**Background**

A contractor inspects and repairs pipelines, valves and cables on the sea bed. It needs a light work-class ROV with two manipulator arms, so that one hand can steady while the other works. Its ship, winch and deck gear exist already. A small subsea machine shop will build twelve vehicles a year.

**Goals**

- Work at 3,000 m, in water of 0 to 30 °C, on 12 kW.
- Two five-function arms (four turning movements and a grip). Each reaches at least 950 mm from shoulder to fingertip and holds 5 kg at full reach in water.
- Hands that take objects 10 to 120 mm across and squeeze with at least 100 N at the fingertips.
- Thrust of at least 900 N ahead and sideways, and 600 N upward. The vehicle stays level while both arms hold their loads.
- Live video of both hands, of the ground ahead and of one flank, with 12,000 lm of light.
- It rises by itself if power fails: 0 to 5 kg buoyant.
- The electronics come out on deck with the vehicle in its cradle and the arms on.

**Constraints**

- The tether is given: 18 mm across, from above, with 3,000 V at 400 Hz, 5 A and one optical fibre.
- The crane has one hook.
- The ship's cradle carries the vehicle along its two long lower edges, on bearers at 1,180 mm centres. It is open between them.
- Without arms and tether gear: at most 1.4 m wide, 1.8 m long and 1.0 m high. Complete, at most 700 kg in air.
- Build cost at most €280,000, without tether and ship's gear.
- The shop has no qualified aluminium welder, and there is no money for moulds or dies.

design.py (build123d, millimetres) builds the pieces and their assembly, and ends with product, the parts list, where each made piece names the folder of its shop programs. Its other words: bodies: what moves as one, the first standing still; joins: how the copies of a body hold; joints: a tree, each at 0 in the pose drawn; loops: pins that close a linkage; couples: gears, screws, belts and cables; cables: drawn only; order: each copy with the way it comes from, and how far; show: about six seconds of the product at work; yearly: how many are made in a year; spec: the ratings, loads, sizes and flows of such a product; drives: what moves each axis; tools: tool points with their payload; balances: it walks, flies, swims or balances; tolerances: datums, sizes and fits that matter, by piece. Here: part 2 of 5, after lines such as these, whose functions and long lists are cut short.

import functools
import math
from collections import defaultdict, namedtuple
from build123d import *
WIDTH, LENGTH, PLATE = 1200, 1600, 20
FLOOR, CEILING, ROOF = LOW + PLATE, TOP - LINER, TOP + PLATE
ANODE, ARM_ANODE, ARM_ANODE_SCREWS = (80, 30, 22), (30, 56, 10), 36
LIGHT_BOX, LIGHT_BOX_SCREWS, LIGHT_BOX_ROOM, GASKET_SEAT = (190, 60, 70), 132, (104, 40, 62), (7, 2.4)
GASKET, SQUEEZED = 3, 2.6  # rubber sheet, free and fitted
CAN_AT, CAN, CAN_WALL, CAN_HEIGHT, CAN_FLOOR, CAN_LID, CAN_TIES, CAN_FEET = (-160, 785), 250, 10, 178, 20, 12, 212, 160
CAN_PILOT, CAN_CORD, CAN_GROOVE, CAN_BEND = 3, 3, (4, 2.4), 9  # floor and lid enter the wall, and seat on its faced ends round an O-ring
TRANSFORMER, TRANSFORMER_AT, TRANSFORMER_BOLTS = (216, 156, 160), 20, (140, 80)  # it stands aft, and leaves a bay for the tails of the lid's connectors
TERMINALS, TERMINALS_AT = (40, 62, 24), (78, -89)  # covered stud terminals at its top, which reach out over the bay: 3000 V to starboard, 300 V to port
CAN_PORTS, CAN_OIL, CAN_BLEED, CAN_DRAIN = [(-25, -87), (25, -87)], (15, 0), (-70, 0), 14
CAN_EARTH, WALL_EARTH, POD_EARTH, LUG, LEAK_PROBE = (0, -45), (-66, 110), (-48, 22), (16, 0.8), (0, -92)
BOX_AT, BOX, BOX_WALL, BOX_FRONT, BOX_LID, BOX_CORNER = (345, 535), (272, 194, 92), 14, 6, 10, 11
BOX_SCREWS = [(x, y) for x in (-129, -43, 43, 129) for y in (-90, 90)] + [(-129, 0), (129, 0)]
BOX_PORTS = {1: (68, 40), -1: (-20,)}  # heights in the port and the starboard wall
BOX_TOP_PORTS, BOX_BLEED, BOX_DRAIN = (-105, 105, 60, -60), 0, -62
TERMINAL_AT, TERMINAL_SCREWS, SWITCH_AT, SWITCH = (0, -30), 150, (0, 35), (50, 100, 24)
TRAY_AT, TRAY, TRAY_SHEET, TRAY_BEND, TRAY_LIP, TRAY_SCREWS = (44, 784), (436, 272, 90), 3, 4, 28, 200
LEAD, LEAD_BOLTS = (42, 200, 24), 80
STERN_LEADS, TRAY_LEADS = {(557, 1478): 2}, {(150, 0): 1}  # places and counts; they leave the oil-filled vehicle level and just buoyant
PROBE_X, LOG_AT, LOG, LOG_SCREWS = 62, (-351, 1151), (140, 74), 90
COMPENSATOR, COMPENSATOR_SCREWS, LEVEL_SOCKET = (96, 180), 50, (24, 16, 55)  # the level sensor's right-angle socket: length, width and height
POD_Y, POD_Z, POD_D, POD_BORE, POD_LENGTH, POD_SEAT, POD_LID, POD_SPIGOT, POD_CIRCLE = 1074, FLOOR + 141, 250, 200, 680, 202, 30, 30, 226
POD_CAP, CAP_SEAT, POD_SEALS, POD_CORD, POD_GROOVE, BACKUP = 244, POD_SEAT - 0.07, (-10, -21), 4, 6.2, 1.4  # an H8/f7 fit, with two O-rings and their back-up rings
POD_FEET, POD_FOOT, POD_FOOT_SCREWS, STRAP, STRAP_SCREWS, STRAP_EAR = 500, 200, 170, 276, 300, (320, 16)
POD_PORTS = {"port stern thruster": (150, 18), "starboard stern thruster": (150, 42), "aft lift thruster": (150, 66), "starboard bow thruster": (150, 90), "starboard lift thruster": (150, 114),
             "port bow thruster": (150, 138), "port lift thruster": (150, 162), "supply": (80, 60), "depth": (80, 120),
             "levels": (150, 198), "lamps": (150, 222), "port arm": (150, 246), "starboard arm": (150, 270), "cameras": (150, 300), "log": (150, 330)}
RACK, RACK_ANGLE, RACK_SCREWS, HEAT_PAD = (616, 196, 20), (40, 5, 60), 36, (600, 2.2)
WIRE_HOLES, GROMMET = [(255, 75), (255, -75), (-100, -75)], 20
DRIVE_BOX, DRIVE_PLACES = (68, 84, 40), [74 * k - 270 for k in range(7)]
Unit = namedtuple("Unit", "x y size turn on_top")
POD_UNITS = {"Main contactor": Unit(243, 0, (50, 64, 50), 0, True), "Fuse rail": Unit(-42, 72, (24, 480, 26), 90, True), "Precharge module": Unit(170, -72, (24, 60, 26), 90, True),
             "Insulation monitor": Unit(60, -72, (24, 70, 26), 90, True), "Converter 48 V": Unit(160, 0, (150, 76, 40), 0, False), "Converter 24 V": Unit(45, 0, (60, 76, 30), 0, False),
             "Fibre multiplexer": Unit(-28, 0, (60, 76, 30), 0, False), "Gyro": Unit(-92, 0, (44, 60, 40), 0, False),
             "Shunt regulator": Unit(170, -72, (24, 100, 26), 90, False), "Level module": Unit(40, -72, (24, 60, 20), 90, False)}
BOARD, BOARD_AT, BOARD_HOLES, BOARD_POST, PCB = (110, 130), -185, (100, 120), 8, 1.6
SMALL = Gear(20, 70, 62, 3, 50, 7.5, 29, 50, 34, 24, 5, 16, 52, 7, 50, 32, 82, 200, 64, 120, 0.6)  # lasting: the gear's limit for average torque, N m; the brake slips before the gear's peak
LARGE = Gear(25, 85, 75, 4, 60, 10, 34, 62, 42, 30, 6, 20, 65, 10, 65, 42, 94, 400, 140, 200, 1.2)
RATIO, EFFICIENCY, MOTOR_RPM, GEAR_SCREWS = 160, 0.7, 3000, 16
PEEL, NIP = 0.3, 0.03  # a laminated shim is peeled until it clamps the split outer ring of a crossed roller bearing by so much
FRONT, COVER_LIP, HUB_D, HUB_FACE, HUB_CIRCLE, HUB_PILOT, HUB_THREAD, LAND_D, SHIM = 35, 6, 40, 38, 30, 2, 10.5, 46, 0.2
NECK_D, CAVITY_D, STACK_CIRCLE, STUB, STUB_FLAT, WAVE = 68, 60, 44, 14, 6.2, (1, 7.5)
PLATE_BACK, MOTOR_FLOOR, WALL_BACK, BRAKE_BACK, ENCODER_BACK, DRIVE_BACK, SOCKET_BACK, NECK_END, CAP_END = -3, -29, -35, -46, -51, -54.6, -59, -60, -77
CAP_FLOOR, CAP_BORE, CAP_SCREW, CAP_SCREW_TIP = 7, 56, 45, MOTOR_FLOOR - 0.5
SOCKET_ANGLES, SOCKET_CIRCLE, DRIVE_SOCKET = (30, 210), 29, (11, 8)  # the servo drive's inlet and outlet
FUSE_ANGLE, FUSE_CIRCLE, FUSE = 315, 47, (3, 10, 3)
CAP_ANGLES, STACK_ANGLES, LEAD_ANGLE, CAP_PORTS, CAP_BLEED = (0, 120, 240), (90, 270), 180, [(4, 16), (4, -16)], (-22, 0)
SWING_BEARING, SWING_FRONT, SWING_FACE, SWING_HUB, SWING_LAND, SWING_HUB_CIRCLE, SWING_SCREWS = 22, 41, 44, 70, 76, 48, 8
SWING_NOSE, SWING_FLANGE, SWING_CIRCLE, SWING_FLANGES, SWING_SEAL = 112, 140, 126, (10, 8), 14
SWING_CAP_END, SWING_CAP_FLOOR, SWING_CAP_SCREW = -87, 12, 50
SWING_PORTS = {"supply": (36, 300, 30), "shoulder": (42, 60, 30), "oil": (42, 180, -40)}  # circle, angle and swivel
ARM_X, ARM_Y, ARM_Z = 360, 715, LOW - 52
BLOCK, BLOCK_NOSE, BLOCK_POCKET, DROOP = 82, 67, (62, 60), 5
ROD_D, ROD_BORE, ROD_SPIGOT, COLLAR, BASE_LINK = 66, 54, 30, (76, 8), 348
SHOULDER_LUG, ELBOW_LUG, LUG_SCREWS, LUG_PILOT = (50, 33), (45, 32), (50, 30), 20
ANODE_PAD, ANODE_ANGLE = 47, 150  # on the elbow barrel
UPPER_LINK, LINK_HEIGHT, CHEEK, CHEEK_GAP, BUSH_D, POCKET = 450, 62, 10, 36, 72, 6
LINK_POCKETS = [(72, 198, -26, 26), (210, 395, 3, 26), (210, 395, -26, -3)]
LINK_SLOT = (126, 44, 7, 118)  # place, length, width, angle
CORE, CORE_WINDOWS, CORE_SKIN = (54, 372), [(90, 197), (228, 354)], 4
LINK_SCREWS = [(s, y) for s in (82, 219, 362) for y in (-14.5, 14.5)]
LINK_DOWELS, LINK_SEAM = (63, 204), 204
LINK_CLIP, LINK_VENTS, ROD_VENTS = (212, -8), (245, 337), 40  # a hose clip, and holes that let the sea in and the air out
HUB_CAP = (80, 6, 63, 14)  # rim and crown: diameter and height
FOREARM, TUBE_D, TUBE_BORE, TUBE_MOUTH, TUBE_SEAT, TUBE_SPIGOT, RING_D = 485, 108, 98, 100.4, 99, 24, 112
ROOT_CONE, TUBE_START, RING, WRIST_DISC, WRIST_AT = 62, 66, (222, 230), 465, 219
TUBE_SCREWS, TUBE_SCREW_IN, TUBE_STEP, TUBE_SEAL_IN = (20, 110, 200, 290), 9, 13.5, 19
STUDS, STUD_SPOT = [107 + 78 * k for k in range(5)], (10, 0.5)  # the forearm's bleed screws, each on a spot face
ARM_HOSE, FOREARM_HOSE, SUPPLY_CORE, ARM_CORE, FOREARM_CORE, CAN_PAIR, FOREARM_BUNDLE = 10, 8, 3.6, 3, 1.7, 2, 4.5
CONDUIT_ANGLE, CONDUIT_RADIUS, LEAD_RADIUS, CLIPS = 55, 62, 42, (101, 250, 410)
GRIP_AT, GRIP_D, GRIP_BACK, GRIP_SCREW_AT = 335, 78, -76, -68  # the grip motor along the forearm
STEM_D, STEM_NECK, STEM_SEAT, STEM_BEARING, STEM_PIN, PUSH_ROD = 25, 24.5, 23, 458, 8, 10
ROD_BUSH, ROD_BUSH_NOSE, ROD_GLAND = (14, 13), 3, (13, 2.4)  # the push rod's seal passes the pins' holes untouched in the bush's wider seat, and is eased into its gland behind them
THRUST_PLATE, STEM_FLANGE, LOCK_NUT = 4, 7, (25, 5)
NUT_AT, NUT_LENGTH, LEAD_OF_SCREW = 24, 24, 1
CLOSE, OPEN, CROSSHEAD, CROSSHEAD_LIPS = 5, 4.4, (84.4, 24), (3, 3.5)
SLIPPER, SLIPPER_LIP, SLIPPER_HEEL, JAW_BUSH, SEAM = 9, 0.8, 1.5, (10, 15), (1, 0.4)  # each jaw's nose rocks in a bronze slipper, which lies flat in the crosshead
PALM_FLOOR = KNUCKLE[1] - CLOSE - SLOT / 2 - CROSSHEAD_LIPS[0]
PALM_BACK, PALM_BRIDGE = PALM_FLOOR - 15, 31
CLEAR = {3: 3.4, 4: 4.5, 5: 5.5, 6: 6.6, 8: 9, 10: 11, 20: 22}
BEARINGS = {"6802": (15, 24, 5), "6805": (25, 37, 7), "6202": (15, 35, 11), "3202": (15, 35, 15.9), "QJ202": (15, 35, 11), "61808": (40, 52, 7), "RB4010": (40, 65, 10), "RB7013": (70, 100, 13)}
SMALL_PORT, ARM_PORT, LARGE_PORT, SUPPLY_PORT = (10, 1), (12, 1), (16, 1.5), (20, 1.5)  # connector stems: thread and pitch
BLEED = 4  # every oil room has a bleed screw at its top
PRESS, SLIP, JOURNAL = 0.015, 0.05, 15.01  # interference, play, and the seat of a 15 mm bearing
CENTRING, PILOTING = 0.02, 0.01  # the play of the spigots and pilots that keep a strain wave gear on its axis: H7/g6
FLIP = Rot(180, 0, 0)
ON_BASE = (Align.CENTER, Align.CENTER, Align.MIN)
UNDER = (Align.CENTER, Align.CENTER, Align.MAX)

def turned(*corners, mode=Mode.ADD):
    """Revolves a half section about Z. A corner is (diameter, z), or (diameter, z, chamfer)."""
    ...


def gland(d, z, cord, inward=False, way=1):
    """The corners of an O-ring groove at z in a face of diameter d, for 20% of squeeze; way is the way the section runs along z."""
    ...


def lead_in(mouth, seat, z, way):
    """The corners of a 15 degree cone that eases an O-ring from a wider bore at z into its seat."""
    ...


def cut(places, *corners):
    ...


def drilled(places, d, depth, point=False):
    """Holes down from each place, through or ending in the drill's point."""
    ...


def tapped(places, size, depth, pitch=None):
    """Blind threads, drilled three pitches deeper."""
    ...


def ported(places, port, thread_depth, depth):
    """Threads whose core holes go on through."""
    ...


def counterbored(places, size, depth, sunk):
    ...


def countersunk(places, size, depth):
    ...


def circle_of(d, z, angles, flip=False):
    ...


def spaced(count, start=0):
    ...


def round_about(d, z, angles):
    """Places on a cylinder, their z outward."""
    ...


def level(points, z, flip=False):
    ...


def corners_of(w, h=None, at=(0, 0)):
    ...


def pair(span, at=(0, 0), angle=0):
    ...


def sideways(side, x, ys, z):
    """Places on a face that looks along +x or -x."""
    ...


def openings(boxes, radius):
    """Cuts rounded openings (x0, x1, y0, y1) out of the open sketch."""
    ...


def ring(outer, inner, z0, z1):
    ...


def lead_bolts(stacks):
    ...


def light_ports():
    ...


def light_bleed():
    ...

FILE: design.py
def round_the_room(width):
    with BuildSketch() as outline:
        RectangleRounded(LIGHT_BOX_ROOM[0] + 2 * width, LIGHT_BOX_ROOM[1] + 2 * width, 11 + width)
    return outline.sketch


def make_light_box():
    with BuildPart() as part:
        with BuildSketch():
            RectangleRounded(*LIGHT_BOX[:2], 2)
        extrude(amount=-LIGHT_BOX[2])
        extrude(round_the_room(0), -LIGHT_BOX_ROOM[2], mode=Mode.SUBTRACT)
        extrude(round_the_room(GASKET_SEAT[0]), -GASKET_SEAT[1], mode=Mode.SUBTRACT)
        drilled(level(pair(LIGHT_BOX_SCREWS), 0), CLEAR[8], LIGHT_BOX[2])
        for places, size in ((light_ports(), SMALL_PORT[0]), ([light_bleed()], BLEED)):
            drilled(places, size, (LIGHT_BOX[1] - LIGHT_BOX_ROOM[1]) / 2 + 1)
    return part.part


def make_light_box_gasket():
    with BuildPart() as part:
        extrude(round_the_room(GASKET_SEAT[0] - 0.5), GASKET)
        extrude(round_the_room(0), GASKET, mode=Mode.SUBTRACT)
    return part.part


# ---------------------------------------------------------------- Transformer can, junction box, ballast tray
def wall_stud():
    return sideways(1, CAN / 2, WALL_EARTH[:1], WALL_EARTH[1])[0]


def can_drain():
    return sideways(1, CAN / 2, [0], CAN_DRAIN)[0]


def make_can_wall():
    with BuildPart() as part:
        with BuildSketch():
            Rectangle(CAN, CAN)
            Rectangle(CAN - 2 * CAN_WALL, CAN - 2 * CAN_WALL, mode=Mode.SUBTRACT)
        extrude(amount=CAN_HEIGHT)
        drilled([wall_stud()], CLEAR[5], CAN_WALL)
        drilled([can_drain()], SMALL_PORT[0], CAN_WALL)
    return part.part


def make_can_seal():
    side = CAN - CAN_WALL
    with BuildPart() as part:
        with BuildSketch(mode=Mode.PRIVATE) as run:
            RectangleRounded(side, side, CAN_BEND)
        with BuildSketch(Plane.XZ), Locations((side / 2, 0)):
            Circle(CAN_CORD / 2)
        sweep(path=run.sketch.wire())
    return part.part


def can_plate(thickness):
    """Floor or lid: the wall seats at z = 0, round a pilot."""
    (width, depth), side, pilot = CAN_GROOVE, CAN - CAN_WALL, CAN - 2 * CAN_WALL - 0.6
    Box(CAN, CAN, thickness, align=UNDER)
    with BuildSketch() as boss:
        RectangleRounded(pilot, pilot, 4)
    extrude(boss.sketch, CAN_PILOT)
    with BuildSketch() as groove:
        RectangleRounded(side + width, side + width, CAN_BEND + width / 2)
        RectangleRounded(side - width, side - width, CAN_BEND - width / 2, mode=Mode.SUBTRACT)
    extrude(groove.sketch, -depth, mode=Mode.SUBTRACT)


def transformer_bolts():
    return corners_of(*TRANSFORMER_BOLTS, (0, TRANSFORMER_AT))


def make_can_floor():
    with BuildPart() as part:
        can_plate(CAN_FLOOR)
        tapped(level(corners_of(CAN_TIES) + transformer_bolts(), CAN_PILOT) + level(corners_of(CAN_FEET), -CAN_FLOOR, True), 8, 15)
    return part.part


def lid_ports(points):
    """On the lid's top. The lid is drawn lying on its back, like the floor."""
    return [FLIP * p for p in level(points, CAN_LID)]


def lid_lug():
    """Under the lid as it is fitted, pointing into the bay."""
    return Pos(*CAN_EARTH, -CAN_PILOT) * Rot(0, 0, -90) * FLIP


def make_can_lid():
    with BuildPart() as part:
        can_plate(CAN_LID)
        for points, d in ((corners_of(CAN_TIES), CLEAR[8]), (CAN_PORTS[:1], LARGE_PORT[0]), (CAN_PORTS[1:], SUPPLY_PORT[0]), ([CAN_OIL], SMALL_PORT[0]), ([CAN_BLEED], BLEED)):
            drilled(lid_ports(points), d, CAN_LID + CAN_PILOT)
        tapped([FLIP * lid_lug()], 5, 6.5)
    return part.part


def make_transformer():
    w, d, h = TRANSFORMER
    with BuildPart() as part:
        Box(w, d - 40, h, align=ON_BASE)
        with Locations(*[(x, 0, 25) for x in (-w / 3, 0, w / 3)]):
            Box(w / 3 - 4, d, h - 50, align=ON_BASE)
        with Locations(*level(pair(2 * TERMINALS_AT[0], (0, TERMINALS_AT[1])), h)):
            Box(*TERMINALS, align=UNDER)
        drilled(level(corners_of(*TRANSFORMER_BOLTS), h), CLEAR[8], h)
        drilled(level(corners_of(*TRANSFORMER_BOLTS), h), 15, 20)
    return part.part


def box_ports():
    """On the junction box, whose z runs aft from its front and whose y points down."""
    walls = [p for side, heights in BOX_PORTS.items() for p in sideways(side, BOX[0] / 2, [-h for h in heights], BOX[2] / 2)]
    return walls + [on_box_top(x) for x in BOX_TOP_PORTS]


def on_box_top(x):
    return Pos(x, -BOX[1] / 2, BOX[2] / 2) * Rot(90, 0, 0)


def box_drain():
    return sideways(-1, BOX[0] / 2, [-BOX_DRAIN], BOX[2] / 2)[0]


def box_outline(hole=None):
    with BuildSketch() as outline:
        RectangleRounded(*BOX[:2], 3)
        if hole:
            RectangleRounded(BOX[0] - 2 * BOX_WALL, BOX[1] - 2 * BOX_WALL, BOX_CORNER, mode=Mode.SUBTRACT)
    return outline.sketch


def make_junction_box():
    with BuildPart() as part:
        extrude(box_outline(), BOX_FRONT)
        extrude(box_outline(True), BOX[2])
        tapped(level(BOX_SCREWS, BOX[2]), 5, 13)
        tapped([Pos(x, BOX[1] / 2, BOX[2] / 2) * Rot(-90, 0, 0) for x, _ in pair(BOX[0] - BOX_WALL)], 6, 17)
        drilled(box_ports() + [box_drain()], SMALL_PORT[0], BOX_WALL + 2)
        drilled([on_box_top(BOX_BLEED)], BLEED, BOX_WALL)
    return part.part


def make_box_gasket():
    with BuildPart() as part:
        extrude(box_outline(True), GASKET)
        drilled(level(BOX_SCREWS, GASKET), CLEAR[5], GASKET)
    return part.part


def make_box_lid():
    with BuildPart() as part:
        extrude(box_outline(), BOX_LID)
        drilled(level(BOX_SCREWS, BOX_LID), CLEAR[5], BOX_LID)
        tapped(level(pair(TERMINAL_SCREWS, TERMINAL_AT) + pair(SWITCH[1] + 14, SWITCH_AT), 0, True), 3, 6.2)
    return part.part


def make_terminal_block():
    with BuildPart() as part:
        Box(162, 30, 4, align=ON_BASE)
        with GridLocations(11, 0, 12, 1):
            Box(10, 30, 30, align=ON_BASE)
        drilled(level(pair(TERMINAL_SCREWS), 4), CLEAR[3], 4)
    return part.part


def make_ballast_tray():
    w, d, h = TRAY
    t, r = TRAY_SHEET, TRAY_BEND
    with BuildPart() as part:
        for plane, half, lip, length in ((Plane.XZ, w / 2, TRAY_LIP, d), (Plane.YZ, d / 2, 0, w)):
            top = h if lip else h - 1
            outer = [(half, 0), *([(half, h - t), (half + lip, h - t)] if lip else []), (half + lip, top), (half - t, top), (half - t, t)]
            with BuildSketch(plane) as section:
                Polygon(*outer, *[(-x, z) for x, z in outer[::-1]], align=None)
                for x, z, radius in [(half, 0, r + t), (half - t, t, r)] + [(half, h - t, r), (half - t, h, r + t)] * bool(lip):
                    fillet(section.vertices().filter_by(lambda v: abs(abs(v.X) - x) + abs(v.Y - z) < 0.01), radius)
            extrude(amount=length / 2 - r - t - 1, both=True)
        drilled(level(corners_of(w + TRAY_LIP + 2, TRAY_SCREWS), h), CLEAR[6], t)
        drilled(level(lead_bolts(TRAY_LEADS), t), CLEAR[8], t)
        drilled([probe_seat()], 17, t)
    return part.part


def probe_seat():
    return Pos(PROBE_X, -TRAY[1] / 2, TRAY[2] / 2) * Rot(90, 0, 0)


def make_probe_camera():
    with BuildPart() as part:
        turned((0, -14), (16, -14), (16, 0), (44, 0, 2), (44, 60), (36, 64), (36, 94), (34, 94), (34, 97), (36, 97), (36, 122), (0, 122))
    return part.part


def make_probe_dome():
    with BuildPart() as part:
        with Locations((0, 0, 138)):
            Sphere(23)
        split(bisect_by=Plane.XY.offset(122))
    return part.part


def make_trim_weight():
    with BuildPart() as part:
        Box(*LEAD, align=ON_BASE)
        drilled(level(pair(LEAD_BOLTS, angle=90), LEAD[2]), CLEAR[8], LEAD[2])
    return part.part


def make_anode():
    with BuildPart() as part:
        Box(*ANODE, align=ON_BASE)
        chamfer(part.edges().group_by(Axis.Z)[-1], 4)
        counterbored([Pos(0, 0, ANODE[2])], 8, ANODE[2], 9)
    return part.part


def make_arm_anode():
    with BuildPart() as part:
        Box(*ARM_ANODE, align=ON_BASE)
        chamfer(part.edges().group_by(Axis.Z)[-1], 1.5)
        counterbored(level(pair(ARM_ANODE_SCREWS, angle=90), ARM_ANODE[2]), 4, ARM_ANODE[2], 4)
    return part.part


def make_doppler_log():
    with BuildPart() as part:
        turned((0, 0), (LOG[0], 0), (LOG[0], -LOG[1], 6), (0, -LOG[1]))
        drilled(circle_of(70, -LOG[1], spaced(4, 45), True), 40, 1.5)
        counterbored(level(pair(LOG_SCREWS), -LOG[1], True), 8, LOG[1], 10)
    return part.part


def make_compensator():
    d, h = COMPENSATOR
    with BuildPart() as part:
        turned((0, 0), (d, 0), (d, 20), (d - 6, 20), (d - 6, h - 20), (d, h - 20), (d, h, 3), (16, h), (16, h + 14), (0, h + 14))
        with Locations(*level(pair(60, angle=90), h)):  # relief valve and fill coupling
            Cylinder(7, 12, align=ON_BASE)
        with Locations((0, d / 2, LEVEL_SOCKET[2])):
            Box(LEVEL_SOCKET[0], LEVEL_SOCKET[1], LEVEL_SOCKET[1])
        drilled(level(pair(COMPENSATOR_SCREWS, angle=90), 0, True), 8, 14)
    return part.part


# ---------------------------------------------------------------- Electronics pod
def make_pod_tube():
    end = POD_LENGTH / 2
    half = [(POD_BORE, end - POD_SPIGOT - 2), (POD_SEAT, end - POD_SPIGOT - 2), *lead_in(POD_SEAT + 2.4, POD_SEAT, end, -1)[::-1], (POD_D, end, 1)]
    with BuildPart() as part:
        turned(*half, *[(c[0], -c[1], *c[2:]) for c in half[::-1]])
        tapped(circle_of(POD_CIRCLE, end, spaced(6)) + circle_of(POD_CIRCLE, -end, spaced(6), True), 8, 18)
    return part.part


POD_ROOT = CAP_SEAT - 1.6 * POD_CORD


def pod_cap():
    grooves = [c for z in POD_SEALS for c in ((CAP_SEAT, z + POD_GROOVE / 2), (POD_ROOT, z + POD_GROOVE / 2), (POD_ROOT, z - POD_GROOVE / 2), (CAP_SEAT, z - POD_GROOVE / 2))]
    turned((0, POD_LID), (POD_CAP, POD_LID, 1), (POD_CAP, 0, 0.5), (CAP_SEAT, 0), *grooves, (CAP_SEAT, -POD_SPIGOT, 1), (0, -POD_SPIGOT))
    drilled(circle_of(POD_CIRCLE, POD_LID, spaced(6)), CLEAR[8], POD_LID)
    tapped(level(pair(RACK_SCREWS, (0, -RACK[2] / 2 - 24)), -POD_SPIGOT, True), 6, 13)


def make_pod_cap():
    with BuildPart() as part:
        pod_cap()
        for name in POD_PORTS:
            ported([pod_port(name)], SUPPLY_PORT if name == "supply" else LARGE_PORT, 15, POD_LID + POD_SPIGOT)
        tapped(level([POD_EARTH], -POD_SPIGOT, True), 5, 6.5)
    return part.part


def make_blind_cap():
    with BuildPart() as part:
        pod_cap()
        ported([relief_port()], LARGE_PORT, 15, POD_LID + POD_SPIGOT)
    return part.part


def make_backup_ring():
    return ring(POD_SEAT, POD_ROOT, 0, BACKUP)


def pod_port(name):
    circle, angle = POD_PORTS[name]
    return circle_of(circle, POD_LID, [angle])[0]


def relief_port():
    return pod_port("starboard bow thruster")


def make_pod_foot():
    """A saddle under the tube, so that either cap comes off while the pod stays put."""
    rise, ear = POD_Z - FLOOR, STRAP_EAR[0] / 2
    with BuildPart() as part:
        with BuildSketch():
            Polygon((-POD_FOOT / 2, -rise), (POD_FOOT / 2, -rise), (ear, -32), (ear, 0), (-ear, 0), (-ear, -32), align=None)
            Circle(POD_D / 2 + SQUEEZED, mode=Mode.SUBTRACT)
        extrude(amount=PLATE)
        tapped([Pos(x, -rise, PLATE / 2) * Rot(90, 0, 0) for x, _ in pair(POD_FOOT_SCREWS)], 8, 22)
        tapped(strap_screws(0), 8, 16)
    return part.part


def strap_screws(y):
    return [Pos(x, y, PLATE / 2) * Rot(-90, 0, 0) for x, _ in pair(STRAP_SCREWS)]


def make_pod_strap():
    with BuildPart() as part:
        with BuildSketch() as outline:
            Circle(STRAP / 2)
            Rectangle(STRAP_EAR[0], 2 * STRAP_EAR[1])
            fillet(outline.vertices().filter_by(lambda v: abs(v.X) < STRAP / 2), 4)
            Circle(POD_D / 2 + SQUEEZED, mode=Mode.SUBTRACT)
            split(bisect_by=Plane.ZX)
        extrude(amount=PLATE)
        drilled(strap_screws(STRAP_EAR[1]), CLEAR[8], STRAP_EAR[1])
    return part.part


def make_saddle_liner():
    return ring(POD_D + 2 * GASKET, POD_D, 0, PLATE)


RACK_END = POD_LENGTH / 2 - POD_SPIGOT
RACK_MIDDLE = RACK_END - 1 - RACK[0] / 2


def rack_units():
    """Name, place and size of each boxed unit on the rack."""
    units = [("Thruster drive", Unit(x, 0, DRIVE_BOX, 0, True)) for x in DRIVE_PLACES] + list(POD_UNITS.items())
    return [(name, level([unit], RACK[2] * unit.on_top, not unit.on_top)[0] * Rot(0, 0, unit.turn), unit.size) for name, unit in units]


def ears(size, z):
    return level(pair(size[1] + 14, angle=90), z)


def make_rack_angle():
    leg, wall, length = RACK_ANGLE
    with BuildPart() as part:
        with BuildSketch():
            Polygon((0, 0), (leg, 0), (leg, wall), (wall, wall), (wall, leg), (0, leg), align=None)
        extrude(amount=length / 2, both=True)
        drilled([Pos(0, 24, z) * Rot(0, -90, 0) for z, _ in pair(RACK_SCREWS)], CLEAR[6], wall)
        drilled([Pos(24, 0, z) * Rot(90, 0, 0) for z, _ in pair(RACK_SCREWS)], CLEAR[6], wall)
    return part.part


def make_rack():
    """A thick plate, which spreads the heat of drives and converters to its edges."""
    with BuildPart() as part:
        with BuildSketch(), Locations((RACK_MIDDLE, 0)):
            RectangleRounded(*RACK[:2], 6)
        extrude(amount=RACK[2])
        tapped([at * p for _, at, size in rack_units() for p in ears(size, 0)], 4, 9)
        tapped(level(corners_of(*BOARD_HOLES, (BOARD_AT, 0)), 0, True), 3, 8)
        drilled(level(pair(RACK_SCREWS, (RACK_END - 24, 0), 90), RACK[2]), 6, RACK[2])
        drilled(level(WIRE_HOLES, RACK[2]), GROMMET, RACK[2])
    return part.part


def make_heat_pad():
    """Lies between an edge of the rack and the pod's wall, and leads the heat of drives and converters to the sea."""
    with BuildPart() as part:
        Box(*HEAT_PAD, RACK[2], align=(Align.CENTER, Align.MIN, Align.MIN))
        chamfer(part.edges().filter_by(Axis.Z).group_by(Axis.Y)[-1], 1)
    return part.part


def make_unit(size, screw_size=4):
    """A boxed electronic unit with two fixing ears."""
    with BuildPart() as part:
        Box(*size, align=ON_BASE)
        Box(16, size[1] + 26, 2.5, align=ON_BASE)
        drilled(ears(size, 2.5), CLEAR[screw_size], 2.5)
    return part.part


def make_leak_probe():
    with BuildPart() as part:
        Box(30, 8, 3, align=ON_BASE)
    return part.part


def make_grommet():
    with BuildPart() as part:
        lip = GROMMET + 1.6
        turned((13, -3, 1), (lip, -3, 1), (lip, 0), (GROMMET, 0), (GROMMET, RACK[2]), (25, RACK[2]), (25, RACK[2] + 3, 1), (13, RACK[2] + 3, 1))
    return part.part


def make_board_post():
    return ring(6, 3.2, 0, BOARD_POST)


def make_control_board():
    with BuildPart() as part:
        Box(*BOARD, PCB, align=ON_BASE)
        drilled(level(corners_of(*BOARD_HOLES), PCB), 3.2, PCB)
    return part.part


# ---------------------------------------------------------------- Joint drives
def bearing_back(gear):
    return FRONT - COVER_LIP - gear.bearing_width


def datum(gear):
    """The underside of the circular spline."""
    return bearing_back(gear) - 2 - gear.cup


def gear_screws(gear, z):
    return circle_of(gear.circle, z, spaced(GEAR_SCREWS, 180 / GEAR_SCREWS))


def motor_room(gear, z, end=NECK_END, floats=False):
    """The bores for motor, rear bearing and brake, from the seat of the bearing plate to the back. A bearing that floats has no lip behind it."""
    lip = [(24, z + WALL_BACK)] if floats else [(24, z + MOTOR_FLOOR - 5), (21, z + MOTOR_FLOOR - 5), (21, z + WALL_BACK)]
    return ((gear.outer, z + PLATE_BACK), (gear.stator, z + PLATE_BACK, 0.5), (gear.stator, z + MOTOR_FLOOR), (24, z + MOTOR_FLOOR, 0.3), *lip, (CAVITY_D, z + WALL_BACK), (CAVITY_D, z + end, 0.6))


def wall_holes(z):
    drilled(circle_of(STACK_CIRCLE, z + WALL_BACK, CAP_ANGLES + STACK_ANGLES, True), 3, MOTOR_FLOOR - WALL_BACK)
    drilled(circle_of(STACK_CIRCLE - 2, z + WALL_BACK, [LEAD_ANGLE], True), 5, MOTOR_FLOOR - WALL_BACK)


def drive_room(gear, mouth=FRONT):
    """Hollows a housing for its gear and motor."""
    z = datum(gear)
    turned((0, mouth), (gear.outer + 1.2, mouth), (gear.outer, mouth - 0.6), *motor_room(gear, z)[:-1], (CAVITY_D, z + NECK_END + 0.6), (CAVITY_D + 1.2, z + NECK_END), (0, z + NECK_END), mode=Mode.SUBTRACT)
    tapped(gear_screws(gear, z + PLATE_BACK), gear.screw, 2.6 * gear.screw)
    wall_holes(z)


def neck(gear, start=-FRONT):
    end = datum(gear) + NECK_END
    return (NECK_D, start), (NECK_D, end, 0.6), (0, end)


def stack_holes(z, depth):
    drilled(circle_of(STACK_CIRCLE, z, CAP_ANGLES + STACK_ANGLES), CLEAR[3], depth)
    drilled(circle_of(STACK_CIRCLE - 2, z, [LEAD_ANGLE]), 5, depth)


def cover_lip(bearing, shoulder, land, lip, shimmed):
    """The corners of a cover's bearing seat, of the shoulder that holds the outer ring, and of the gland round the hub."""
    floor, bore = lip + shimmed * (PEEL - NIP), land + 0.2
    return (bearing, floor), (shoulder, floor), (shoulder, lip + 0.8), (bore, lip + 0.8), *gland(bore, lip + 3.3, 2, True), (bore, lip + COVER_LIP)


def front_cover(gear):
    outer, back = gear.outer - CENTRING, bearing_back(gear)
    with BuildPart() as part:
        turned((outer, FRONT, 0.3), *gland(outer, 26, 1.5, way=-1), (outer, back, 0.5), (gear.bearing, back, 0.3), *cover_lip(gear.bearing, gear.bearing - 4, LAND_D, FRONT - COVER_LIP, gear is LARGE))
        counterbored(gear_screws(gear, FRONT), gear.screw, FRONT - back, gear.screw + 0.3)
    return part.part


def gear_spacer(gear):
    outer, top, foot = gear.outer - 0.1, bearing_back(gear), datum(gear) + gear.spline
    with BuildPart() as part:
        turned((gear.bearing - 4, top), (outer, top, 0.5), (outer, foot, 0.5), (gear.cup_d + 3, foot, 0.5), (gear.cup_d + 3, top - 2), (gear.bearing - 4, top - 2))
        drilled(gear_screws(gear, top), CLEAR[gear.screw], top - foot)
    return part.part


def hub(gear, hollow=False):
    """The thread for the hub cap is blind, so that the oil room stays shut. The wrist's hub is hollow, for the slip ring."""
    back, collar, pilot = bearing_back(gear), HUB_D + 0.28 * (gear.bearing - HUB_D), gear.pilot - PILOTING
    foot = datum(gear) + gear.cup + SHIM
    with BuildPart() as part:
        turned((0, HUB_FACE), (HUB_D + 0.01, HUB_FACE, 0.6), (HUB_D + 0.01, back), (collar, back), (collar, foot), (pilot, foot), (pilot, back - 4, 0.4), (0, back - 4))
        if hollow:
            drilled([Pos(0, 0, HUB_FACE)], 10, HUB_FACE - back + 4)
        else:
            tapped([Pos(0, 0, HUB_FACE)], 10, HUB_THREAD)
        tapped(circle_of(HUB_CIRCLE, HUB_FACE, spaced(6)), 6, 10)
        tapped(circle_of(gear.boss_circle, foot, spaced(6, 30), True), gear.boss_screw, 10.5)
    return part.part


def seal_sleeve(hub_d, land, lip, face):
    """Holds the output bearing's inner ring against the collar of the hub, and is the land on which the O-ring runs."""
    bore, foot = hub_d + SLIP, hub_d + 3.4
    with BuildPart() as part:
        turned((bore, lip), (foot, lip), (foot, lip + 0.4), (land, lip + 1.7), (land, face, 0.5), (bore, face))
    return part.part


def make_seal_sleeve():
    return seal_sleeve(HUB_D, LAND_D, FRONT - COVER_LIP, HUB_FACE)


def make_friction_shim(d, bore, circle, size, count=6):
    with BuildPart() as part:
        turned((bore, 0), (d, 0), (d, SHIM), (bore, SHIM))
        drilled(circle_of(circle, SHIM, spaced(count)), CLEAR[size], SHIM)
    return part.part


def hub_seats(places, land=LAND_D):
    """The recess in which a link takes a hub and its friction shim."""
    cut(places, (land + SLIP + 1, 0), (land + SLIP, -0.5), (land + SLIP, -HUB_PILOT - SHIM), (0, -HUB_PILOT - SHIM))


def bearing_plate(gear):
    outer = gear.outer - 0.03
    with BuildPart() as part:
        turned((21, 0), (outer, 0, 0.3), (outer, PLATE_BACK, 0.5), (29, PLATE_BACK), (29, -6, 0.3), (24, -6, 0.3), (24, -0.9), (21, -0.9))
        drilled(gear_screws(gear, 0), CLEAR[gear.screw], -PLATE_BACK)
    return part.part


def make_small_front_cover():
    return front_cover(SMALL)


def make_large_front_cover():
    return front_cover(LARGE)


def make_small_gear_spacer():
    return gear_spacer(SMALL)


def make_large_gear_spacer():
    return gear_spacer(LARGE)


def make_small_hub():
    return hub(SMALL)


def make_wrist_hub():
    return hub(SMALL, hollow=True)


def make_large_hub():
    return hub(LARGE)


def make_small_bearing_plate():
    return bearing_plate(SMALL)


def make_large_bearing_plate():
    return bearing_plate(LARGE)


def journals(front):
    """The rotor seat, and behind it the seats of bearing, brake disc and encoder ring."""
    return (JOURNAL, front), (17.5, front, 0.3), (17.5, MOTOR_FLOOR), (JOURNAL, MOTOR_FLOOR), (JOURNAL, WALL_BACK - 0.5, 0.3), (STUB - 0.03, WALL_BACK - 0.5), (STUB - 0.03, ENCODER_BACK, 0.4)


def drive_flat(z0, z1):
    """Cuts the flat by which a stub of the shaft drives wave generator or brake disc."""
    with Locations((STUB_FLAT - 0.02, 0, z0)):
        Box(STUB, STUB, z1 - z0, align=(Align.MIN, Align.CENTER, Align.MIN), mode=Mode.SUBTRACT)


def flatted_bore(z0, z1):
    with BuildSketch(Plane.XY.offset(z0)) as bore:
        Circle(STUB / 2)
        split(bisect_by=Plane.YZ.offset(STUB_FLAT), keep=Keep.BOTTOM)
    extrude(bore.sketch, z1 - z0, mode=Mode.SUBTRACT)


def make_rotor_shaft():
    with BuildPart() as part:
        turned((9, WAVE[1], 0.4), (STUB - 0.03, WAVE[1], 0.4), (STUB - 0.03, WAVE[0]), (JOURNAL, WAVE[0]), *journals(-6), (9, ENCODER_BACK, 0.4))
        drive_flat(*WAVE)
        drive_flat(ENCODER_BACK, WALL_BACK - 0.5)
    return part.part


def end_cap(end, floor, screw_length):
    seat, inner = CAVITY_D - SLIP, NECK_END + 4.5
    turned((0, end), (NECK_D - 0.4, end, 1), (NECK_D - 0.4, NECK_END), (seat, NECK_END), *gland(seat, NECK_END + 2, 1.5), (seat, inner, 0.5), (CAP_BORE, inner), (CAP_BORE, end + floor), (0, end + floor))
    counterbored(circle_of(STACK_CIRCLE, end, CAP_ANGLES, True), 3, floor, CAP_SCREW_TIP - screw_length - end)


def make_end_cap():
    with BuildPart() as part:
        end_cap(CAP_END, CAP_FLOOR, CAP_SCREW)
        drilled(level(CAP_PORTS, CAP_END, True), ARM_PORT[0], CAP_FLOOR)
        drilled(level([CAP_BLEED], CAP_END, True), BLEED, CAP_FLOOR)
    return part.part


def swing_port(name):
    circle, angle, swivel = SWING_PORTS[name]
    return circle_of(circle, SWING_CAP_END, [angle], True)[0] * Rot(0, 0, swivel)


def make_swing_cap():
    with BuildPart() as part:
        end_cap(SWING_CAP_END, SWING_CAP_FLOOR, SWING_CAP_SCREW)
        for name, port in zip(SWING_PORTS, (LARGE_PORT, ARM_PORT, SMALL_PORT)):
            drilled([swing_port(name)], port[0], SWING_CAP_FLOOR)
        drilled([Pos(0, 0, SWING_CAP_END) * FLIP], BLEED, SWING_CAP_FLOOR)
    return part.part


def make_circular_spline(gear):
    with BuildPart() as part:
        turned((gear.cup_d + 0.3, 0), (gear.outer - 0.02, 0, 0.4), (gear.outer - 0.02, gear.spline, 0.4), (gear.cup_d + 0.3, gear.spline))
        drilled(gear_screws(gear, gear.spline), CLEAR[gear.screw], gear.spline)
    return part.part

def make_flexspline(gear):
    """Its boss is drilled to order."""
    top, d = gear.cup, gear.cup_d
    with BuildPart() as part:
        turned((gear.pilot, top), (gear.boss, top), (gear.boss, top - 1), (d, top - 1), (d, 0.5), (d - 1.4, 0.5), (d - 1.4, top - 1.7), (gear.boss, top - 1.7), (gear.boss, top - 3), (gear.pilot, top - 3))
        drilled(circle_of(gear.boss_circle, top, spaced(6, 30)), CLEAR[gear.boss_screw], 3)
    return part.part


def make_wave_generator(gear):
    with BuildPart() as part:
        turned((0, WAVE[0]), (gear.cup_d - 1.6, WAVE[0]), (gear.cup_d - 1.6, WAVE[1]), (0, WAVE[1]))
        flatted_bore(*WAVE)
        chamfer(part.faces().sort_by(Axis.Z)[0].inner_wires()[0].edges(), 0.3)
    return part.part


def make_stator(gear):
    return ring(gear.stator - SLIP, gear.air_gap, MOTOR_FLOOR, PLATE_BACK - 1)


def make_rotor(gear):
    return ring(gear.air_gap - 1, 17.5 + SLIP, MOTOR_FLOOR + 1.5, -7.5)


def make_brake():
    with BuildPart() as part:
        turned((21, WALL_BACK), (50, WALL_BACK), (50, BRAKE_BACK), (21, BRAKE_BACK), (21, WALL_BACK - 4.6), (35, WALL_BACK - 4.6), (35, WALL_BACK - 2), (21, WALL_BACK - 2))
        stack_holes(WALL_BACK, WALL_BACK - BRAKE_BACK)
    return part.part


def make_brake_disc():
    with BuildPart() as part:
        turned((0, WALL_BACK - 0.8), (20, WALL_BACK - 0.8), (20, WALL_BACK - 2.3), (34, WALL_BACK - 2.3), (34, WALL_BACK - 4.3), (20, WALL_BACK - 4.3), (20, WALL_BACK - 9), (0, WALL_BACK - 9))
        flatted_bore(WALL_BACK - 9, WALL_BACK)
    return part.part


def make_encoder():
    with BuildPart() as part:
        turned((30, BRAKE_BACK), (50, BRAKE_BACK), (50, ENCODER_BACK), (30, ENCODER_BACK))
        stack_holes(BRAKE_BACK, BRAKE_BACK - ENCODER_BACK)
    return part.part


def make_encoder_ring():
    return ring(29, STUB, ENCODER_BACK + 0.5, BRAKE_BACK - 1)


def make_servo_drive():
    with BuildPart() as part:
        turned((12, DRIVE_BACK + PCB), (40, DRIVE_BACK + PCB), (40, ENCODER_BACK), (50, ENCODER_BACK), (50, DRIVE_BACK + PCB), (54, DRIVE_BACK + PCB), (54, DRIVE_BACK), (12, DRIVE_BACK))
        with Locations(*circle_of(SOCKET_CIRCLE, DRIVE_BACK, SOCKET_ANGLES)):  # keyed sockets, which take the tails of the connectors from the side
            Box(*DRIVE_SOCKET, DRIVE_BACK - SOCKET_BACK, align=UNDER)
        stack_holes(ENCODER_BACK, ENCODER_BACK - DRIVE_BACK)
    return part.part


def make_fuse():
    with BuildPart() as part:
        Box(*FUSE, align=ON_BASE)
    return part.part


# ---------------------------------------------------------------- Base link
SWING_SEAT = SWING_FRONT + 1 - (FLOOR - ARM_Z - BLOCK / 2)
SWING_JOINT, SWING_LIP = SWING_SEAT - SWING_FLANGES[0], SWING_FRONT - COVER_LIP
SWING_BACK = SWING_JOINT - SWING_FLANGES[1]


def swing_screws(z, to_deck):
    """Four screws close the drive, and eight go through both flanges into the deck."""
    return circle_of(SWING_CIRCLE, z, spaced(SWING_SCREWS, 180 / SWING_SCREWS) if to_deck else spaced(4), True)


def make_swing_housing():
    """Its spigot presses the outer ring of the bearing into the cover."""
    seat = BEARINGS["RB7013"][1] - CENTRING
    with BuildPart() as part:
        turned((0, SWING_BEARING), (seat, SWING_BEARING, 0.5), *gland(seat, SWING_SEAL, 2, way=-1), (seat, SWING_JOINT), (SWING_FLANGE, SWING_JOINT, 0.5), (SWING_FLANGE, SWING_BACK, 0.5),
               (LARGE.barrel, SWING_BACK), (LARGE.barrel, -FRONT, 1), *neck(LARGE))
        drive_room(LARGE, SWING_BEARING)
        drilled(swing_screws(SWING_BACK, True) + swing_screws(SWING_BACK, False), CLEAR[6], SWING_FLANGES[1])
    return part.part


def make_swing_cover():
    bearing = BEARINGS["RB7013"][1]
    with BuildPart() as part:
        turned((SWING_NOSE, SWING_FRONT, 0.8), (SWING_NOSE, SWING_SEAT), (SWING_FLANGE, SWING_SEAT, 0.5), (SWING_FLANGE, SWING_JOINT, 0.5), *lead_in(bearing + 1.4, bearing, SWING_JOINT, 1),
               *cover_lip(bearing, bearing - 8, SWING_LAND, SWING_LIP, True))
        drilled(swing_screws(SWING_JOINT, True), CLEAR[6], SWING_FLANGES[0])
        drilled(swing_screws(SWING_JOINT, False), 6, SWING_FLANGES[0])
    return part.part


def make_swing_hub():
    seat, collar, pilot, foot = SWING_HUB + 0.01, SWING_HUB + 8, LARGE.pilot - PILOTING, datum(LARGE) + LARGE.cup + SHIM
    with BuildPart() as part:
        turned((0, SWING_FACE), (seat, SWING_FACE, 0.6), (seat, SWING_BEARING), (collar, SWING_BEARING), (collar, foot, 0.5), (pilot, foot), (pilot, foot - 2.2, 0.4), (0, foot - 2.2))
        tapped(circle_of(SWING_HUB_CIRCLE, SWING_FACE, spaced(SWING_SCREWS)), 6, 12)
        tapped(circle_of(LARGE.boss_circle, foot, spaced(6, 30), True), LARGE.boss_screw, 10.5)
    return part.part


def make_swing_sleeve():
    return seal_sleeve(SWING_HUB, SWING_LAND, SWING_LIP, SWING_FACE)


def block_front():
    """The face from which the base rod droops."""
    return Pos(BLOCK_NOSE, 0, 0) * Rot(0, 90 + DROOP, 0)


def rod_screws(d, z):
    return round_about(d, z, spaced(4, 45))


def rod_spigot(z):
    return (ROD_BORE - SLIP, z), (ROD_BORE - SLIP, z + ROD_SPIGOT, 0.8), (0, z + ROD_SPIGOT)


def make_swing_block():
    half, lean = BLOCK / 2, BLOCK / 2 * math.tan(math.radians(DROOP))
    with BuildPart(mode=Mode.PRIVATE) as nose:
        turned((0, -2), (COLLAR[0], -2), (COLLAR[0], COLLAR[1]), *rod_spigot(COLLAR[1]))
        tapped(rod_screws(ROD_BORE, COLLAR[1] + ROD_SPIGOT / 2), 6, 12)
    with BuildPart() as part:
        with BuildSketch(Plane.XZ):
            Polygon((-half, -half), (BLOCK_NOSE - lean, -half), (BLOCK_NOSE + lean, half), (-half, half), align=None)
        extrude(amount=half, both=True)
        fillet(part.edges().filter_by(Axis.Z), 6)
        add(block_front() * nose.part)
        hub_seats([Pos(0, 0, half)], SWING_LAND)
        drilled([Pos(0, 0, -half) * FLIP], *BLOCK_POCKET)
        drilled(circle_of(SWING_HUB_CIRCLE, half, spaced(SWING_SCREWS)), CLEAR[6], BLOCK - BLOCK_POCKET[1])
    return part.part


ROD_LENGTH = BASE_LINK - COLLAR[1] - SHOULDER_LUG[0]


def make_base_rod():
    seat = ROD_SPIGOT + 1
    with BuildPart() as part:
        turned((ROD_BORE, 0, 0.5), (ROD_D, 0, 0.5), (ROD_D, ROD_LENGTH, 0.5), (ROD_BORE, ROD_LENGTH, 0.5), (ROD_BORE, ROD_LENGTH - seat), (ROD_BORE - 2, ROD_LENGTH - seat), (ROD_BORE - 2, seat), (ROD_BORE, seat))
        countersunk(rod_screws(ROD_D, ROD_SPIGOT / 2) + rod_screws(ROD_D, ROD_LENGTH - ROD_SPIGOT / 2), 6, 8)
        drilled(round_about(ROD_D, ROD_VENTS, [180]) + round_about(ROD_D, ROD_LENGTH - ROD_VENTS, [0]), 4, 8)
    return part.part


def barrel(gear, lug, pad=False):
    with BuildSketch(Plane.XY.offset(-FRONT)) as outline:
        Circle(gear.barrel / 2)
        Rectangle(lug[0], 2 * lug[1], align=(Align.MIN, Align.CENTER))
        fillet(outline.vertices().filter_by(lambda v: 1 < v.X < lug[0] - 1), 11)
        if pad:
            Rectangle(ANODE_PAD, ARM_ANODE[0], rotation=ANODE_ANGLE, align=(Align.MIN, Align.CENTER))
            fillet(outline.vertices().filter_by(lambda v: v.X < -20 and v.Y > 1 and math.hypot(v.X, v.Y) < gear.barrel / 2 + 0.1), 11)
    extrude(outline.sketch, 2 * FRONT)
    turned((0, -FRONT), *neck(gear))
    drive_room(gear)


def make_shoulder_barrel():
    with BuildPart(mode=Mode.PRIVATE) as nose:
        turned((0, 0), *rod_spigot(0))
        tapped(rod_screws(ROD_BORE, ROD_SPIGOT / 2), 6, 12)
    with BuildPart() as part:
        barrel(LARGE, SHOULDER_LUG)
        add(Pos(SHOULDER_LUG[0], 0, 0) * Rot(0, 90, 0) * nose.part)
    return part.part


def anode_seat():
    return round_about(2 * ANODE_PAD, 0, [ANODE_ANGLE])[0] * Rot(0, 0, 90)


def make_elbow_barrel():
    face = Pos(ELBOW_LUG[0], 0, 0) * Rot(0, 90, 0)
    with BuildPart() as part:
        barrel(SMALL, ELBOW_LUG, pad=True)
        tapped([anode_seat() * p for p in level(pair(ARM_ANODE_SCREWS, angle=90), 0)], 4, 7)
        tapped([face * p for p in level(corners_of(*LUG_SCREWS[::-1]), 0)], 6, 11.5)
        drilled([face], LUG_PILOT, 4)
    return part.part


# ---------------------------------------------------------------- Upper link
def cheek(outward):
    """A side of the upper link, its inner face at z = 0."""
    with BuildSketch() as outline:
        Circle(LARGE.barrel / 2)
        Rectangle(UPPER_LINK, LINK_HEIGHT, align=(Align.MIN, Align.CENTER))
        with Locations((UPPER_LINK, 0)):
            Circle(SMALL.barrel / 2)
        fillet(outline.vertices().filter_by(lambda v: abs(abs(v.Y) - LINK_HEIGHT / 2) < 0.01), 25)
        with Locations((LINK_SLOT[0], 0)):
            SlotOverall(*LINK_SLOT[1:3], rotation=LINK_SLOT[3], mode=Mode.SUBTRACT)
    extrude(outline.sketch, outward * CHEEK)
    with BuildSketch(Plane.XY.offset(outward * CHEEK)) as pockets:
        for x0, x1, y0, y1 in LINK_POCKETS:
            with Locations(((x0 + x1) / 2, (y0 + y1) / 2)):
                RectangleRounded(x1 - x0, y1 - y0, 3.5)
    extrude(pockets.sketch, -outward * POCKET, mode=Mode.SUBTRACT)
    drilled(level(LINK_SCREWS, 0, outward > 0), CLEAR[5], CHEEK)
    drilled(level([(s, 0) for s in LINK_DOWELS], 0, outward > 0), 6.04, CHEEK)


HUBS = [(0, 0), (UPPER_LINK, 0)]


def make_drive_cheek():
    with BuildPart() as part:
        cheek(1)
        hub_seats(level(HUBS, 0, True))
        drilled([Pos(*at) * p for at in HUBS for p in circle_of(HUB_CIRCLE, CHEEK, spaced(6))], CLEAR[6], CHEEK)
        drilled(level(HUBS, CHEEK), 10.5, CHEEK)
    return part.part


def make_idler_cheek():
    with BuildPart() as part:
        cheek(-1)
        cut(level(HUBS, 0), (BUSH_D + 1, 0), (BUSH_D, -0.5), (BUSH_D, -CHEEK), (0, -CHEEK))
    return part.part


def on_link_top(s, z=0):
    return Pos(s, LINK_HEIGHT / 2, z) * Rot(-90, 0, 0)


def make_link_core():
    with BuildPart() as part:
        with BuildSketch():
            with Locations((sum(CORE) / 2, 0)):
                RectangleRounded(CORE[1] - CORE[0], LINK_HEIGHT, 2)
            openings([(*span, CORE_SKIN - LINK_HEIGHT / 2, LINK_HEIGHT / 2 - CORE_SKIN) for span in CORE_WINDOWS], 9)
        extrude(amount=CHEEK_GAP, both=True)
        for z, flip in ((CHEEK_GAP, False), (-CHEEK_GAP, True)):
            tapped(level(LINK_SCREWS, z, flip), 5, 13.5)
            drilled(level([(s, 0) for s in LINK_DOWELS], z, flip), 6 - PRESS, 13, True)
        tapped([on_link_top(*LINK_CLIP)], 5, 10)
        drilled([on_link_top(s) for s in LINK_VENTS], 5, CORE_SKIN)
        with Locations((LINK_SEAM, -LINK_HEIGHT / 2)):  # the seam across its underside
            Box(SEAM[0], 2 * SEAM[1], 2 * CHEEK_GAP, mode=Mode.SUBTRACT)
    return part.part


def make_bush():
    """Its flange lies between cheek and barrel."""
    bore, seat, flange = NECK_D + 0.25, BUSH_D + 0.09, CHEEK_GAP - FRONT - 0.2
    with BuildPart() as part:
        turned((bore, flange, 0.4), (BUSH_D + 4, flange), (BUSH_D + 4, 0), (seat, 0), (seat, -CHEEK, 0.4), (bore, -CHEEK))
    return part.part


def make_hub_cap():
    rim, low, crown, high = HUB_CAP
    with BuildPart() as part:
        turned((42, 0, 0.5), (rim, 0), (rim, low, 2), (crown, low), (crown, high, 2), (10.5, high), (10.5, 7), (42, 7))
    return part.part


# ---------------------------------------------------------------- Forearm; z runs from the elbow axis
SPIGOT_D, SPIGOT_LAND = TUBE_MOUTH - 0.08, TUBE_SEAT - 0.08


def tube_spigot(z, way):
    """The screws' seat is wider than the O-ring, which so passes their holes untouched."""
    step = z + way * (TUBE_STEP - 0.5)
    return (SPIGOT_D, z), (SPIGOT_D, step), (SPIGOT_LAND, step + way * 0.7), *gland(SPIGOT_LAND, z + way * TUBE_SEAL_IN, 2, way=way), (SPIGOT_LAND, z + way * TUBE_SPIGOT, 0.8)


def tube_screws(d, z, way):
    return round_about(d, z + way * TUBE_SCREW_IN, TUBE_SCREWS)


def make_forearm_root():
    face, pilot = ELBOW_LUG[0], LUG_PILOT - SLIP
    with BuildPart() as part:
        turned((0, face - 3), (pilot, face - 3, 0.5), (pilot, face), (76, face), (TUBE_D, ROOT_CONE), (TUBE_D, TUBE_START), *tube_spigot(TUBE_START, 1), (72, TUBE_START + TUBE_SPIGOT, 0.5), (72, face + 10), (0, face + 10))
        drilled(level(corners_of(*LUG_SCREWS[::-1]), face + 10), CLEAR[6], 10)
        tapped(tube_screws(SPIGOT_D, TUBE_START, 1), 5, 9.2)
    return part.part


def forearm_tube(start, end):
    def mouth(z, way):
        floor = z + way * (TUBE_SPIGOT + 1)
        return [(TUBE_D, z, 0.3), (TUBE_MOUTH, z, 0.6), *lead_in(TUBE_MOUTH, TUBE_SEAT, z + way * TUBE_STEP, way), (TUBE_SEAT, floor), (TUBE_BORE, floor)]

    with BuildPart() as part:
        turned(*mouth(start, 1), *mouth(end, -1)[::-1])
        countersunk(tube_screws(TUBE_D, start, 1) + tube_screws(TUBE_D, end, -1), 5, 6)
        spot_face, sunk = STUD_SPOT
        cut([p for s in STUDS if start < s < end for p in round_about(TUBE_D, s, [180])], (spot_face, 0), (spot_face, -sunk), (5, -sunk), (5, -6), (0, -6))
    return part.part


def make_rear_tube():
    return forearm_tube(TUBE_START, RING[0])


def make_front_tube():
    return forearm_tube(RING[1], WRIST_DISC)


def make_wrist_housing():
    back, front = (s - WRIST_AT for s in RING)
    with BuildPart() as part:
        turned((0, FRONT), *tube_spigot(front, 1)[::-1], (RING_D, front, 0.8), (RING_D, back, 0.8), *tube_spigot(back, -1), *neck(SMALL, back - TUBE_SPIGOT))
        drive_room(SMALL)
        tapped(tube_screws(SPIGOT_D, front, 1) + tube_screws(SPIGOT_D, back, -1), 5, 9.2)
        drilled(circle_of(2 * LEAD_RADIUS, FRONT, [CONDUIT_ANGLE]), 8, FRONT - back + TUBE_SPIGOT)
    return part.part


def make_slip_ring_plate():
    with BuildPart() as part:
        turned((12.6, NECK_END), (NECK_D, NECK_END), (NECK_D, NECK_END - 5), (12.6, NECK_END - 5))
        drilled(circle_of(STACK_CIRCLE, NECK_END, CAP_ANGLES), CLEAR[3], 5)
        drilled(circle_of(36, NECK_END, SOCKET_ANGLES), 12, 5)
    return part.part


def make_slip_ring():
    with BuildPart() as part:
        turned((7.2, NECK_END), (12.5, NECK_END), (12.5, NECK_END - 5), (22, NECK_END - 5), (22, NECK_END - 23), (0, NECK_END - 23), (0, NECK_END - 20), (7.2, NECK_END - 20))
    return part.part


def make_slip_ring_rotor():
    return ring(7, 5, NECK_END - 19.5, HUB_FACE + 8 - datum(SMALL))


def make_wrist_cap():
    bore, back = STEM_D + 0.2, WRIST_DISC - TUBE_SPIGOT
    with BuildPart() as part:
        turned((bore, FOREARM, 0.4), (RING_D, FOREARM, 1.5), (RING_D, WRIST_DISC, 0.8), *tube_spigot(WRIST_DISC, -1), (70, back, 0.5), (70, STEM_BEARING), (37 - PRESS, STEM_BEARING, 0.4), (37 - PRESS, STEM_BEARING + 7.2),
               (33, STEM_BEARING + 7.2), (33, STEM_BEARING + 9), (bore, STEM_BEARING + 9), *gland(bore, FOREARM - 7, 2, True))
        tapped(tube_screws(SPIGOT_D, WRIST_DISC, -1), 5, 9.2)
        ported(circle_of(2 * LEAD_RADIUS, FOREARM, [CONDUIT_ANGLE]), SMALL_PORT, 10, FOREARM - back)
    return part.part


def make_wrist_connector():
    with BuildPart() as part:
        with BuildSketch(), Locations((6, 0)):
            RectangleRounded(42, 34, 12)
        extrude(amount=15)
        Cylinder(SMALL_PORT[0] / 2, 7, align=UNDER)
    return part.part


def make_conduit_clip():
    with BuildPart() as part:
        with BuildSketch(), Locations((CONDUIT_RADIUS - 3, 0)):
            RectangleRounded(20, 17, 3)
        extrude(amount=7, both=True)
        drilled([Pos(CONDUIT_RADIUS, 0, 7)], FOREARM_HOSE + 0.4, 14)
        Cylinder(TUBE_D / 2 + 0.15, 20, mode=Mode.SUBTRACT)
    return part.part


# ---------------------------------------------------------------- Hand
GRIP_DATUM, THRUST_SEAT = GRIP_AT - WRIST_AT, PLATE_BACK + THRUST_PLATE
THRUST_FRONT = THRUST_SEAT + BEARINGS["QJ202"][2]


def make_grip_foot():
    face, seat, top = HUB_FACE - HUB_PILOT, CAVITY_D - SLIP, GRIP_DATUM + GRIP_BACK + 13
    with BuildPart() as part:
        turned((7.1, HUB_FACE + SHIM), (LAND_D + SLIP, HUB_FACE + SHIM), (LAND_D + SLIP, face, 0.5), (GRIP_D, face, 0.5), (GRIP_D, GRIP_DATUM + GRIP_BACK), (seat, GRIP_DATUM + GRIP_BACK), (seat, top, 0.6),
               (43, top, 0.5), (43, face + CHEEK), (7.1, face + CHEEK))
        drilled(circle_of(HUB_CIRCLE, face + CHEEK, spaced(6)), CLEAR[6], CHEEK)
        drilled(round_about(seat, GRIP_DATUM + GRIP_SCREW_AT, spaced(6, 30)), 4, 9)
    return part.part


def stem_screws(z):
    return circle_of(SMALL.circle, z, spaced(6, 30))


def make_grip_housing():
    with BuildPart() as part:
        turned((GRIP_D, GRIP_BACK, 0.5), (GRIP_D, THRUST_SEAT + 4, 0.5), (SMALL.outer, THRUST_SEAT + 4, 0.5), *motor_room(SMALL, 0, GRIP_BACK, floats=True))
        tapped(stem_screws(PLATE_BACK), 4, 10)
        wall_holes(0)
        countersunk(round_about(GRIP_D, GRIP_SCREW_AT, spaced(6, 30)), 4, 10)
        drilled(round_about(GRIP_D, DRIVE_BACK, spaced(2)), 5, 10)  # let the forearm's oil in
    return part.part


def make_thrust_plate():
    """Backs the outer ring of the spindle's bearing, which so takes the thrust both ways."""
    with BuildPart() as part:
        turned((30, PLATE_BACK), (SMALL.outer - 0.1, PLATE_BACK, 0.5), (SMALL.outer - 0.1, THRUST_SEAT, 0.3), (30, THRUST_SEAT))
        drilled(stem_screws(THRUST_SEAT), CLEAR[4], THRUST_PLATE)
    return part.part


def on_stem(z):
    """A height on the hand, measured from the grip motor."""
    return FOREARM + z - GRIP_AT


STEM_PINS, STEM_END = PALM_FLOOR - 8.5, on_stem(PALM_FLOOR) - 0.5
ROD_SEAL = STEM_END - ROD_BUSH[1] - ROD_BUSH_NOSE - ROD_GLAND[1] / 2


def make_stem():
    flange, face, journal = SMALL.outer - 0.03, THRUST_SEAT + STEM_FLANGE, STEM_BEARING - GRIP_AT
    (mouth, depth), floor, cavity = ROD_BUSH, ROD_SEAL - ROD_GLAND[1] / 2, LOCK_NUT[0] + 1
    with BuildPart() as part:
        turned((35, THRUST_SEAT, 0.4), (flange, THRUST_SEAT, 0.5), (flange, face, 0.5), (40, face), (40, THRUST_FRONT + 4, 2), (30, THRUST_FRONT + 4), (30, 96, 0.5), (28, 96), (28, journal), (STEM_D + 0.01, journal),
               (STEM_D + 0.01, on_stem(2)), (STEM_NECK, on_stem(4)), (STEM_NECK, on_stem(PALM_BACK)), (STEM_SEAT - 0.03, on_stem(PALM_BACK)), (STEM_SEAT - 0.03, STEM_END, 0.5),
               (mouth, STEM_END, 0.5), *lead_in(mouth, ROD_GLAND[0], STEM_END - depth, -1), (ROD_GLAND[0], floor), (PUSH_ROD + 0.3, floor), (PUSH_ROD + 0.3, 90), (cavity, 90), (cavity, THRUST_FRONT), (35, THRUST_FRONT))
        drilled(stem_screws(face), CLEAR[4], STEM_FLANGE)
        drilled(round_about(STEM_SEAT, on_stem(STEM_PINS), (90, 270)), STEM_PIN + 0.03, 6.2)
    return part.part


def make_rod_bush():
    """Guides the push rod; its nose closes the seal's gland."""
    (d, length), bore, nose = ROD_BUSH, PUSH_ROD + 0.1, ROD_GLAND[0] - 0.1
    with BuildPart() as part:
        turned((bore, 0, 0.3), (d + 0.05, 0), (d + 0.05, -length, 0.3), (nose, -length), (nose, -length - ROD_BUSH_NOSE), (bore, -length - ROD_BUSH_NOSE))
    return part.part


def make_grip_spindle():
    with BuildPart() as part:
        turned((0, NUT_AT + 39), (8, NUT_AT + 39, 0.5), (8, THRUST_FRONT + LOCK_NUT[1]), (15, THRUST_FRONT + LOCK_NUT[1], 0.5), (15, THRUST_FRONT - 1), (JOURNAL, THRUST_FRONT - 1), *journals(THRUST_SEAT), (0, ENCODER_BACK))
        drive_flat(ENCODER_BACK, WALL_BACK - 0.5)
    return part.part


def make_lock_nut():
    d, height = LOCK_NUT
    with BuildPart() as part:
        turned((15, 0), (21, 0), (d, 1.2), (d, height), (15, height))
        with PolarLocations(d / 2, 4):
            Box(4, 4, height, align=ON_BASE, mode=Mode.SUBTRACT)
    return part.part


def make_grip_nut():
    with BuildPart() as part:
        turned((8.1, 0), (21, 0), (21, NUT_LENGTH), (14, NUT_LENGTH), (14, NUT_LENGTH + 8), (8.1, NUT_LENGTH + 8))
    return part.part


ROD_END = on_stem(PALM_FLOOR + CLOSE) - NUT_AT - NUT_LENGTH


def make_push_rod():
    with BuildPart() as part:
        turned((14, 0), (19, 0, 0.5), (19, 30, 1), (PUSH_ROD, 30), (PUSH_ROD, ROD_END - 1.5), (PUSH_ROD - 0.8, ROD_END), (6.2, ROD_END), (6.2, ROD_END + 2.5), (8, ROD_END + 2.5), (8, ROD_END + 15, 0.8), (0, ROD_END + 15),
               (0, 22 + 0.3 * 13), (13, 22), (13, 10), (14, 10))
    return part.part
